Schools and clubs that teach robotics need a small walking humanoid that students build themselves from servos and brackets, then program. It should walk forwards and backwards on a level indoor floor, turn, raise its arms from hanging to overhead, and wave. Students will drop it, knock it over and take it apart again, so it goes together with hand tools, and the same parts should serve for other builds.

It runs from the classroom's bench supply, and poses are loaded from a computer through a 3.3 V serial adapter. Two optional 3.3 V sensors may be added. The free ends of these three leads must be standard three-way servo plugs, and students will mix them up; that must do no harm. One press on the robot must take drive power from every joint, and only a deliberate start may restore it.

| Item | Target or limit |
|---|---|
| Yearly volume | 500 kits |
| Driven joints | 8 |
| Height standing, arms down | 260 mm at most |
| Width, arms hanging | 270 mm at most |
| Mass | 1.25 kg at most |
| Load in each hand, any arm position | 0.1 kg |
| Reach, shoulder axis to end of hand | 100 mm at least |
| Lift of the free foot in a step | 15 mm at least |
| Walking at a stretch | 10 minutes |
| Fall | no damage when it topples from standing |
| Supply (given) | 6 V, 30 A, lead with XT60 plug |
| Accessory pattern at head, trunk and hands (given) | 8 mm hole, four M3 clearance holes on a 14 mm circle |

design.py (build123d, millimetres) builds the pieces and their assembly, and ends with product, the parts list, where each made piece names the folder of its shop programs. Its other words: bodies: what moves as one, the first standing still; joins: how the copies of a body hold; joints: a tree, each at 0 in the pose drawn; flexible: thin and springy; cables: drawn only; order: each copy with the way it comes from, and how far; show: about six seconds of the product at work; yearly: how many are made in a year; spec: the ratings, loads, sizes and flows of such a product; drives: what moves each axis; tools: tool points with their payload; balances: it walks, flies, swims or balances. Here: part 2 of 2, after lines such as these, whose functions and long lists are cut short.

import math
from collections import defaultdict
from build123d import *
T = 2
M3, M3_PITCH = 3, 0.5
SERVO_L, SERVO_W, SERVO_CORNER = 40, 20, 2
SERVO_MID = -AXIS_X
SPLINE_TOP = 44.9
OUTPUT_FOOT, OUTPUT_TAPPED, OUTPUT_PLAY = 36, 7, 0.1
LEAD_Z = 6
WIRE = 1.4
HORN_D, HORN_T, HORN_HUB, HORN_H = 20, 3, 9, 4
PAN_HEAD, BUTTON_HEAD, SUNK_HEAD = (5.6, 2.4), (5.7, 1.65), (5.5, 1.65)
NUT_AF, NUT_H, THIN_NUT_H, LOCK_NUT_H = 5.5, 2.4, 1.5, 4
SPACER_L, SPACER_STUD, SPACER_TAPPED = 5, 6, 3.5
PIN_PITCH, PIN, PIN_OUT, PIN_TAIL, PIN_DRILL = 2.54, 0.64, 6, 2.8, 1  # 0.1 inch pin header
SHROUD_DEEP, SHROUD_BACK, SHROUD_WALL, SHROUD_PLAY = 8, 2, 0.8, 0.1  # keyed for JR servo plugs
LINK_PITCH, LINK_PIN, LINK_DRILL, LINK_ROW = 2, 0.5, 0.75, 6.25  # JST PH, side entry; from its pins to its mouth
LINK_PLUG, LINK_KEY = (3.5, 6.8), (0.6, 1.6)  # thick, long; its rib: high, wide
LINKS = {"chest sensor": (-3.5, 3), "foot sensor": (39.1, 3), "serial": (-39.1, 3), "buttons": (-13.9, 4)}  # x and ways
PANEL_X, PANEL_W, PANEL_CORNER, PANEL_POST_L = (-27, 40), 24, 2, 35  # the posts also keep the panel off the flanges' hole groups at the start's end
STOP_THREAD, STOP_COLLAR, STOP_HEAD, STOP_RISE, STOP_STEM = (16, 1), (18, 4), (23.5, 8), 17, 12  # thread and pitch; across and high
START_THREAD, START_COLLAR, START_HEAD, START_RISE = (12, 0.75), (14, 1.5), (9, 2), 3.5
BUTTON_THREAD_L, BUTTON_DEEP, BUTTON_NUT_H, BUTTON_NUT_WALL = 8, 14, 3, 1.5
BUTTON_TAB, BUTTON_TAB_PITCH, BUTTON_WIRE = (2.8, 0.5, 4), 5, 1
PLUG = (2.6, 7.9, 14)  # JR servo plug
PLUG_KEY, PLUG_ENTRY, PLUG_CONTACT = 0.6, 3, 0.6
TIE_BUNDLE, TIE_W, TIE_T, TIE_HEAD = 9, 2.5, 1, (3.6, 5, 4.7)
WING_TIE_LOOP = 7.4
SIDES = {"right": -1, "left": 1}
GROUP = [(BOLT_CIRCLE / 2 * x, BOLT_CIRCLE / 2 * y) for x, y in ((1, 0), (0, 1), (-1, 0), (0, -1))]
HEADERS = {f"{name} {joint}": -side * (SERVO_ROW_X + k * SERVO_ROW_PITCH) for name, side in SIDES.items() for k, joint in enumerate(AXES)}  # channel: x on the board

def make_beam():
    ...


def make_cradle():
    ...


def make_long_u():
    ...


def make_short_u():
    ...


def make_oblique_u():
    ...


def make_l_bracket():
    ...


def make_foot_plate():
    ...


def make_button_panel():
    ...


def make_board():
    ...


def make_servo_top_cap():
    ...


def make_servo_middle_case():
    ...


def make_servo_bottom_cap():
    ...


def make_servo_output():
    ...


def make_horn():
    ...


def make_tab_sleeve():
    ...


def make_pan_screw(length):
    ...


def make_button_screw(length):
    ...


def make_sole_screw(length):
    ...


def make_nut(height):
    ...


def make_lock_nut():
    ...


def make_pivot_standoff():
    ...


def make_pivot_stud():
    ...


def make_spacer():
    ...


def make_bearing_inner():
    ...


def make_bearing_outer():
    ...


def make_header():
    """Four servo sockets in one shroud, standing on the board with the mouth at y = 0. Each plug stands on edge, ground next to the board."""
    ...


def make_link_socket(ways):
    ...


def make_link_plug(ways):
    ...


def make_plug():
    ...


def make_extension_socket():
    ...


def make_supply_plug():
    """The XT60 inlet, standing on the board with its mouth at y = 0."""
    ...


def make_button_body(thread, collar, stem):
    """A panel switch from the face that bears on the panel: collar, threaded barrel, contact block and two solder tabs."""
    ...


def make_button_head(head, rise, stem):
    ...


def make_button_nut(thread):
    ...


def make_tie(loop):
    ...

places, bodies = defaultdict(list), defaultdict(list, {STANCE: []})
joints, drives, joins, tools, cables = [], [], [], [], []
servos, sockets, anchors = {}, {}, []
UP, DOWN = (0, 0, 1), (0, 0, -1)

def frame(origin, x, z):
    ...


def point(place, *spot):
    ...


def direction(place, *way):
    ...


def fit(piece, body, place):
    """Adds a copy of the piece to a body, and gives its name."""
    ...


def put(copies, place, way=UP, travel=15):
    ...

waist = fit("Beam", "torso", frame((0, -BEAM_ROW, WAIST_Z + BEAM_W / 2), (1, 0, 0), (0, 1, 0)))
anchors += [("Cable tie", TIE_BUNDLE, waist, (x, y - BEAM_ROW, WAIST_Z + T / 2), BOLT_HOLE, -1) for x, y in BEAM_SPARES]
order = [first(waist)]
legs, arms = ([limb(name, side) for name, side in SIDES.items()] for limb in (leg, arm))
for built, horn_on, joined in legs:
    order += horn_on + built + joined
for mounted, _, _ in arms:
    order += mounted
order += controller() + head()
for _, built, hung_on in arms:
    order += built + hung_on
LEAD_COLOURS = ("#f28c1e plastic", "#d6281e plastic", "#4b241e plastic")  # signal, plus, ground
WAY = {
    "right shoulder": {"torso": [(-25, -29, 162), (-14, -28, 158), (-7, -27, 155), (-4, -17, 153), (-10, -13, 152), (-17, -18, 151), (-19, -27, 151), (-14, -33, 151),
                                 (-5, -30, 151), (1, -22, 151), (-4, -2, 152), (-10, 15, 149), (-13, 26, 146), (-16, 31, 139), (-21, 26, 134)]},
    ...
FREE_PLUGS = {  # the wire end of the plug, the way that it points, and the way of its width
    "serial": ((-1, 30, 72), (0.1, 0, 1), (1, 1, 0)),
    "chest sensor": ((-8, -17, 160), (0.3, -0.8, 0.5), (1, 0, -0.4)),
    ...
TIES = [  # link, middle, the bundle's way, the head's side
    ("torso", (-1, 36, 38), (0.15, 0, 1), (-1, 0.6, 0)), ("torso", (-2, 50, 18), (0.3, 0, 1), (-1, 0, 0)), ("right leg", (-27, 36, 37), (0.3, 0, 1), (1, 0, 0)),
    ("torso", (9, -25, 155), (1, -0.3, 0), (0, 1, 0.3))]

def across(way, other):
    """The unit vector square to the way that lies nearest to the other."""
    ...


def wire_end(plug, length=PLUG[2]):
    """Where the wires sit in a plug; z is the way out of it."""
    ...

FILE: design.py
def lead(start, way, end, pitches=(PIN_PITCH, PIN_PITCH), d=WIRE, colours=LEAD_COLOURS, straight=PLUG_ENTRY):
    """A flat lead, one cable a wire, from one (body, place) to another. It leaves each along z with its wires in a row along y, and twists evenly between."""
    stops = [(start[0], (start[1] * Pos(0, 0, straight)).position), *[(body, Vector(spot)) for body, spots in way.items() for spot in spots], (end[0], end[1].position)]
    steps = [(b - a).normalized() for (_, a), (_, b) in zip(stops, stops[1:])]
    headings = [Vector(direction(start[1], *UP)), *[(a + b).normalized() for a, b in zip(steps, steps[1:])], Vector(direction(end[1], *DOWN))]
    rows = [Vector(direction(start[1], 0, 1, 0))]
    for before, after in zip(headings, headings[1:]):
        rows.append(across(after, rows[-1] - (before + after) * (rows[-1].dot(after) / (1 + before.dot(after)))))
    last = Vector(direction(end[1], 0, 1, 0))
    twist = math.atan2(rows[-1].cross(last).dot(headings[-1]), rows[-1].dot(last))
    for k, colour in enumerate(colours):
        off = k - (len(colours) - 1) / 2
        through = [[start[0], point(start[1], 0, off * pitches[0], 0), direction(start[1], *UP)]]
        for i, ((body, spot), heading, row) in enumerate(zip(stops, headings, rows)):
            turn, pitch = twist * i / (len(stops) - 1), {0: pitches[0], len(stops) - 1: pitches[1]}.get(i, d)
            wire = spot + (row * math.cos(turn) + heading.cross(row) * math.sin(turn)) * pitch * off
            through.append([body, [round(v, 2) for v in wire], [round(v, 3) for v in heading]])
        cables.append({"d": d, "finish": colour, "through": through})


def free_plug(name):
    spot, way, width = (Vector(v) for v in FREE_PLUGS[name])
    return frame(spot + way.normalized() * PLUG[2], way.cross(across(way, width)), -way)


def wiring():
    """Plugs, leads and ties. Gives the steps that fit them."""
    on_board, steps = {}, []
    for name in (*HEADERS, *LINKS):
        piece, socket, seat = sockets[name]
        plug = fit(piece, "torso", seat)
        steps.append(put(plug, seat, UP, SHROUD_DEEP + 2))
        joins.append([plug, socket, "press"])
        on_board[name] = ("torso", wire_end(seat) if name in HEADERS else wire_end(seat, LINK_PLUG[1]) * Rot(0, 0, 180))
    for name, side in SIDES.items():
        for joint, body, carrier in (("shoulder", "torso", None), ("hip", "leg", None), ("ankle", "foot", "leg"), ("elbow", "forearm", "upper arm")):
            channel = f"{name} {joint}"
            end = on_board[channel]
            if carrier:  # through an extension lead, whose socket lies on the next link
                carrier, seat = f"{name} {carrier}", free_plug(channel)
                pair = [fit("Plug", carrier, seat), fit("Extension socket", carrier, seat * Rot(0, 180, 0))]
                joins.append([*pair, "press"])
                steps += [put(pair[0], Location(), (0, 0, -side) if joint == "elbow" else (0, 1, 0), 25), put(pair[1], seat, DOWN, 8)]
                lead((carrier, wire_end(seat * Rot(0, 180, 0))), WAY[f"{channel} extension"], end)
                end = (carrier, wire_end(seat))
            grommet = servos[channel] * frame((SERVO_MID + SERVO_L / 2 - PLUG_ENTRY / 2, 0, LEAD_Z), DOWN, (1, 0, 0))
            lead((body if body == "torso" else f"{name} {body}", grommet), WAY[channel], end, (WIRE, PIN_PITCH))
    for name in ("serial", "chest sensor", "foot sensor"):
        steps.append(put(fit("Plug", "torso", free_plug(name)), Location(), (0, -1, 0), 40))
        lead(on_board[name], WAY[name], ("torso", wire_end(free_plug(name))), (LINK_PITCH, PIN_PITCH))
    for name, side in (("Stop", 1), ("Start", -1)):
        tabs = sockets[name] * frame((0, 0, -BUTTON_DEEP - BUTTON_TAB[2] / 2), (0, 0, side), (-side, 0, 0))
        lead(("torso", tabs), WAY[name], ("torso", on_board["buttons"][1] * Pos(0, -side * LINK_PITCH)), (BUTTON_TAB_PITCH, LINK_PITCH), BUTTON_WIRE, ("black plastic",) * 2)
    ties = [fit("Cable tie", body, frame(spot, across(way, head_side), way)) for body, spot, way, head_side in TIES]
    for piece, loop, bracket, hole, d, head_up in anchors:  # strain relief: each leg's leads at the waist, each arm's lead at its shoulder's cradle
        drawn_back = (math.sqrt(d ** 2 - TIE_W ** 2) + math.sqrt(loop ** 2 - T ** 2)) / 2  # the strap bears on the hole's rim
        ties.append(fit(piece, "torso", Pos(0, drawn_back, 0) * frame(hole, (0, 1, head_up), (1, 0, 0))))
        joins.append([ties[-1], bracket, "tie"])
    return steps + [{"put": [tie], "in_place": "tied"} for tie in ties]


order += wiring()

if __name__ == "__main__":
    def copies(piece, shape):
        return [place * shape for place in places[piece]]

    assembly = Compound(children=[
        *copies("Beam", make_beam()),  # Beam
        *copies("Cradle", make_cradle()),  # Cradle
        *copies("Long U", make_long_u()),  # Long U
        *copies("Oblique U", make_oblique_u()),  # Oblique U
        *copies("Short U", make_short_u()),  # Short U
        *copies("L bracket", make_l_bracket()),  # L bracket
        *copies("Foot plate", make_foot_plate()),  # Foot plate
        *copies("Button panel", make_button_panel()),  # Button panel
        *copies("Controller board", make_board()),  # Controller board
        *copies("Servo top cap", make_servo_top_cap()),  # Servo top cap
        *copies("Servo middle case", make_servo_middle_case()),  # Servo middle case
        *copies("Servo bottom cap", make_servo_bottom_cap()),  # Servo bottom cap
        *copies("Servo output", make_servo_output()),  # Servo output
        *copies("Horn", make_horn()),  # Horn
        *copies("Tab sleeve", make_tab_sleeve()),  # Tab sleeve
        *copies("Bearing outer ring", make_bearing_outer()),  # Bearing outer ring
        *copies("Bearing inner ring", make_bearing_inner()),  # Bearing inner ring
        *copies("Pivot standoff", make_pivot_standoff()),  # Pivot standoff
        *copies("Pivot stud", make_pivot_stud()),  # Pivot stud
        *copies("Bracket screw", make_button_screw(8)),  # Bracket screw
        *copies("Button screw", make_button_screw(5)),  # Button screw
        *copies("Board screw", make_button_screw(5)),  # Board screw
        *copies("Short screw", make_button_screw(6)),  # Short screw
        *copies("Servo screw", make_pan_screw(8)),  # Servo screw
        *copies("Horn screw", make_pan_screw(5)),  # Horn screw
        *copies("Centre screw", make_pan_screw(6)),  # Centre screw
        *copies("Sole screw", make_sole_screw(8)),  # Sole screw
        *copies("Nut", make_nut(NUT_H)),  # Nut
        *copies("Thin nut", make_nut(THIN_NUT_H)),  # Thin nut
        *copies("Lock nut", make_lock_nut()),  # Lock nut
        *copies("Spacer", make_spacer()),  # Spacer
        *copies("Pin header", make_header()),  # Pin header
        *copies("Link socket", make_link_socket(LINKS["serial"][1])),  # Link socket
        *copies("Link plug", make_link_plug(LINKS["serial"][1])),  # Link plug
        *copies("Button socket", make_link_socket(LINKS["buttons"][1])),  # Button socket
        *copies("Button plug", make_link_plug(LINKS["buttons"][1])),  # Button plug
        *copies("Panel post", make_nut(PANEL_POST_L)),  # Panel post
        *copies("Stop button body", make_button_body(STOP_THREAD, STOP_COLLAR, STOP_STEM)),  # Stop button body
        *copies("Stop button head", make_button_head(STOP_HEAD, STOP_RISE, STOP_STEM)),  # Stop button head
        *copies("Stop button nut", make_button_nut(STOP_THREAD)),  # Stop button nut
        *copies("Start button body", make_button_body(START_THREAD, START_COLLAR, START_HEAD[0])),  # Start button body
        *copies("Start button head", make_button_head(START_HEAD, START_RISE, START_HEAD[0])),  # Start button head
        *copies("Start button nut", make_button_nut(START_THREAD)),  # Start button nut
        *copies("Plug", make_plug()),  # Plug
        *copies("Extension socket", make_extension_socket()),  # Extension socket
        *copies("Supply plug", make_supply_plug()),  # Supply plug
        *copies("Cable tie", make_tie(TIE_BUNDLE)),  # Cable tie
        *copies("Wing tie", make_tie(WING_TIE_LOOP)),  # Wing tie
    ])

SERVO = "hobby servo standard 60 g, digital, metal gears, 180 deg, 2 N m, 4.8 to 6.8 V (DS3120MG)"
STOP = "emergency stop button 16 mm, 24 mm head, short body, twist release, 1 NC, 1 A"
START = "miniature push button 12 mm, momentary, raised, short body, 1 NO, 1 A"
BEARING = "flanged ball bearing F693ZZ, 3 x 8 x 4"

STAND, PUSH_OFF, LIFT = ({"right ankle": right, "left ankle": left} for right, left in ((0, 0), (15.5, -42), (19, -19)))


def black_sheet(folder):
    return {"folder": folder, "material": "aluminium 5052-H32", "finish": "black anodised"}


def servo_part(material, finish, grams, **more):
    return {"bought": SERVO, "material": material, "finish": finish, "grams": grams, **more}


def thread(male, start, end, size=(M3, M3_PITCH)):
    return {"male": male, "d": size[0], "pitch": size[1], "from": list(start), "to": list(end)}


def button(name, bought, size, colour, grams):
    parts = {"body": ("black plastic", [thread(True, (0, 0, 0), (0, 0, -BUTTON_THREAD_L), size)]), "head": (colour, []),
             "nut": ("black plastic", [thread(False, (0, 0, 0), (0, 0, -BUTTON_NUT_H), size)])}
    return {f"{name} button {part}": {"bought": bought, "material": "PA6", "finish": finish, "grams": mass, "threads": threads}
            for (part, (finish, threads)), mass in zip(parts.items(), grams)}


def connector(bought, grams, finish="black plastic"):
    return {"bought": bought, "material": "PA6", "finish": finish, "grams": grams}


product = {
    "name": "Eight-servo bracket biped",
    "yearly": 500,
    "pieces": {
        "Beam": black_sheet("beam"),
        "Cradle": black_sheet("cradle"),
        "Long U": black_sheet("long_u"),
        "Oblique U": black_sheet("oblique_u"),
        "Short U": black_sheet("short_u"),
        "L bracket": black_sheet("l_bracket"),
        "Foot plate": black_sheet("foot_plate"),
        "Button panel": black_sheet("button_panel"),
        "Controller board": {"folder": "board", "material": "FR4", "finish": "green plastic"},
        "Servo top cap": servo_part("PA6-GF30", "black plastic", 21),  # with the gears
        "Servo middle case": servo_part("aluminium 6063-T6", "#d4142e paint", 31),
        "Servo bottom cap": servo_part("PA6-GF30", "black plastic", 6.8),  # with the driver board
        "Servo output": servo_part("brass", "brass", 1.2, threads=[thread(False, (0, 0, SPLINE_TOP), (0, 0, SPLINE_TOP - OUTPUT_TAPPED))]),
        "Horn": {"bought": "servo disc horn 25T, aluminium, 20 across, four M3 on a circle of 14", "material": "aluminium 6061-T6", "finish": "aluminium", "grams": 2.4,
                 "threads": [thread(False, (x, y, 0), (x, y, -HORN_T)) for x, y in GROUP]},
        "Tab sleeve": {"bought": "servo mounting sleeve for M3, 2.5 long, nickel-plated brass", "material": "brass", "finish": "nickel", "grams": 0.17},
        "Bearing outer ring": {"bought": BEARING, "material": "bearing steel 100Cr6", "finish": "steel", "grams": 0.7},
        "Bearing inner ring": {"bought": BEARING, "material": "bearing steel 100Cr6", "finish": "steel", "grams": 0.3},
        "Pivot standoff": {"bought": "STANDOFF M3x3", "finish": "zinc steel"},
        "Pivot stud": {"bought": "ISO4026 M3x12", "finish": "zinc steel"},
        "Bracket screw": {"bought": "ISO7380 M3x8", "finish": "zinc steel"},
        "Button screw": {"bought": "ISO7380 M3x5", "finish": "zinc steel"},
        "Board screw": {"bought": "ISO7380 M3x5", "finish": "blackened steel"},
        "Short screw": {"bought": "ISO7380 M3x6", "finish": "zinc steel"},
        "Servo screw": {"bought": "ISO7045 M3x8"},
        "Horn screw": {"bought": "ISO7045 M3x5"},
        "Centre screw": {"bought": "ISO7045 M3x6"},
        "Sole screw": {"bought": "countersunk screw ISO 7046 M3x8, cross recess", "material": "steel", "finish": "zinc steel", "grams": 0.5,
                       "threads": [thread(True, (0, 0, -SUNK_HEAD[1]), (0, 0, -8))]},
        "Nut": {"bought": "ISO4032 M3"},
        "Thin nut": {"bought": "ISO4035 M3"},
        "Lock nut": {"bought": "ISO10511 M3"},
        "Spacer": {"bought": "brass spacer M3, hexagon, 5 long, with a stud of 6", "material": "brass", "finish": "brass", "grams": 1.23,
                   "threads": [thread(True, (0, 0, 0), (0, 0, -SPACER_STUD)), thread(False, (0, 0, SPACER_L), (0, 0, SPACER_L - SPACER_TAPPED))]},
        "Panel post": {"bought": "brass spacer M3, hexagon, 35 long, tapped through", "material": "brass", "finish": "brass", "grams": 6.16,
                       "threads": [thread(False, (0, 0, end), (0, 0, PANEL_POST_L / 2)) for end in (0, PANEL_POST_L)]},
        **button("Stop", STOP, STOP_THREAD, "red plastic", (5, 4, 0.6)),
        **button("Start", START, START_THREAD, "green plastic", (2.5, 0.3, 0.4)),
        "Pin header": connector("servo pin header, 4 x 3 ways, right-angle, shrouded and keyed for JR plugs, 3 A", 2),
        "Supply plug": connector("XT60PW-M board power inlet, 2 poles, keyed, 30 A, for a 6 V 30 A supply", 4, "yellow plastic"),
        "Link socket": connector("JST PH socket S3B-PH-K, 3 ways, side entry, keyed, 2 A", 0.2, "white plastic"),
        "Link plug": connector("JST PH plug PHR-3, 3 ways, keyed, 2 A", 0.1, "white plastic"),
        "Button socket": connector("JST PH socket S4B-PH-K, 4 ways, side entry, keyed, 2 A", 0.25, "white plastic"),
        "Button plug": connector("JST PH plug PHR-4, 4 ways, keyed, 2 A", 0.15, "white plastic"),
        "Plug": connector("JR servo plug, 3 ways, 2.54 mm, keyed, 3 A", 0.4),
        "Extension socket": connector("servo extension lead 22 AWG, 3 A, its pin housing", 0.5),
        "Cable tie": {"bought": "cable tie 2.5 x 100, nylon, 80 N", "material": "PA6", "finish": "black plastic", "grams": 0.3, "flexible": True},
        "Wing tie": {"bought": "cable tie 2.5 x 60, nylon, 80 N", "material": "PA6", "finish": "black plastic", "grams": 0.2, "flexible": True},
    },
    # The free plugs, the extension leads' couplings and the ties round the bundles hang on their leads alone: each is listed with
    # the link that its lead is tied to
    "bodies": dict(bodies),
    "joins": joins,
    "joints": joints,
    "drives": drives,
    "tools": tools,
    "balances": True,
    # Rails, all from an outside 6 V 30 A supply, whose 4 mm2 lead plugs into the XT60 inlet J1 in the back of the waist and is led up and away:
    #   servo rail 6 V, 20.8 A with all eight servos stalled: through the 25 A fuse F1 and the switches Q1 and Q2, then a resettable fuse for each servo
    #   (F2 to F9: it holds 1.5 A for good, passes 2.6 A for seconds and opens at 3 A, the rating of lead and plug)
    #   logic rail 3.3 V, 50 mA: fuse F10, diode, 100 uF and regulator U2, for the controller U1 and the sensor and serial leads; it stays on
    # Stop: the stop button's contact (J13) carries the gate current of Q1 and Q2, so that it, or a broken wire, cuts all eight drives, which go limp.
    # The rail stays off after the stop is released, and at power-on, until the start button (J13) is pressed; a servo that is turned by hand can't latch it on.
    # U1 reads the rail: while it is off, U1 holds the pulse lines low and drops its sequence; it then wakes the servos one by one.
    # Until an arm is raised level, U1 stops its elbow at 15 degrees in, whatever pose is loaded, so that the hand clears a turned hip's cradle.
    # Drives: each servo holds its own H-bridge and potentiometer, draws 2.6 A at stall, has no brake, and takes ground, 6 V and pulses
    # by a 22 AWG lead and a 3 A plug: right shoulder J2, elbow J3, hip J4, ankle J5; left shoulder J6, elbow J7, hip J8, ankle J9.
    # Elbows and ankles go through an extension lead. J10 and J11 are the leads for optional sensors, J12 the serial lead that loads the poses,
    # half duplex on one wire. All three are signal, 3.3 V and ground at both ends, so that swapped leads do no harm; their PH plugs don't fit the servo sockets.
    # Their free plugs do fit those and the extension leads: a diode in each one's plus (D3 to D5) keeps the 6 V off the logic rail.
    "cables": cables,
    "order": order,
    "show": [
        {"move": {**PUSH_OFF, "left shoulder": -110, "left elbow": -27}, "seconds": 0.6},
        {"move": {**LIFT, "left shoulder": -140}, "seconds": 0.3},
        {"move": {"right hip": 22, "left hip": -22, "right shoulder": 50, "left shoulder": -165}, "seconds": 0.5},
        {"move": PUSH_OFF, "seconds": 0.3},
        {"move": STAND, "seconds": 0.6},
        {"move": PUSH_OFF, "seconds": 0.6},
        {"move": LIFT, "seconds": 0.3},
        {"move": {"right hip": -22, "left hip": 22, "right shoulder": 3, "left shoulder": -115}, "seconds": 0.7},
        {"move": {"right hip": 0, "left hip": 0, "right shoulder": 60, "left shoulder": -80}, "seconds": 0.4},
        {"move": PUSH_OFF, "seconds": 0.3},
        {"move": {**STAND, "right shoulder": 168, "left shoulder": 0, "right elbow": -60, "left elbow": -85}, "seconds": 0.6},
        {"move": {"right elbow": 25, "left elbow": 0}, "seconds": 0.4},
        {"move": {"right elbow": -60, "left elbow": -85}, "seconds": 0.4},
        {"move": {"right shoulder": 0, "right elbow": 0, "left elbow": 0}, "seconds": 0.8}],
    "spec": {"grams": 1050, "volts": 6},
}
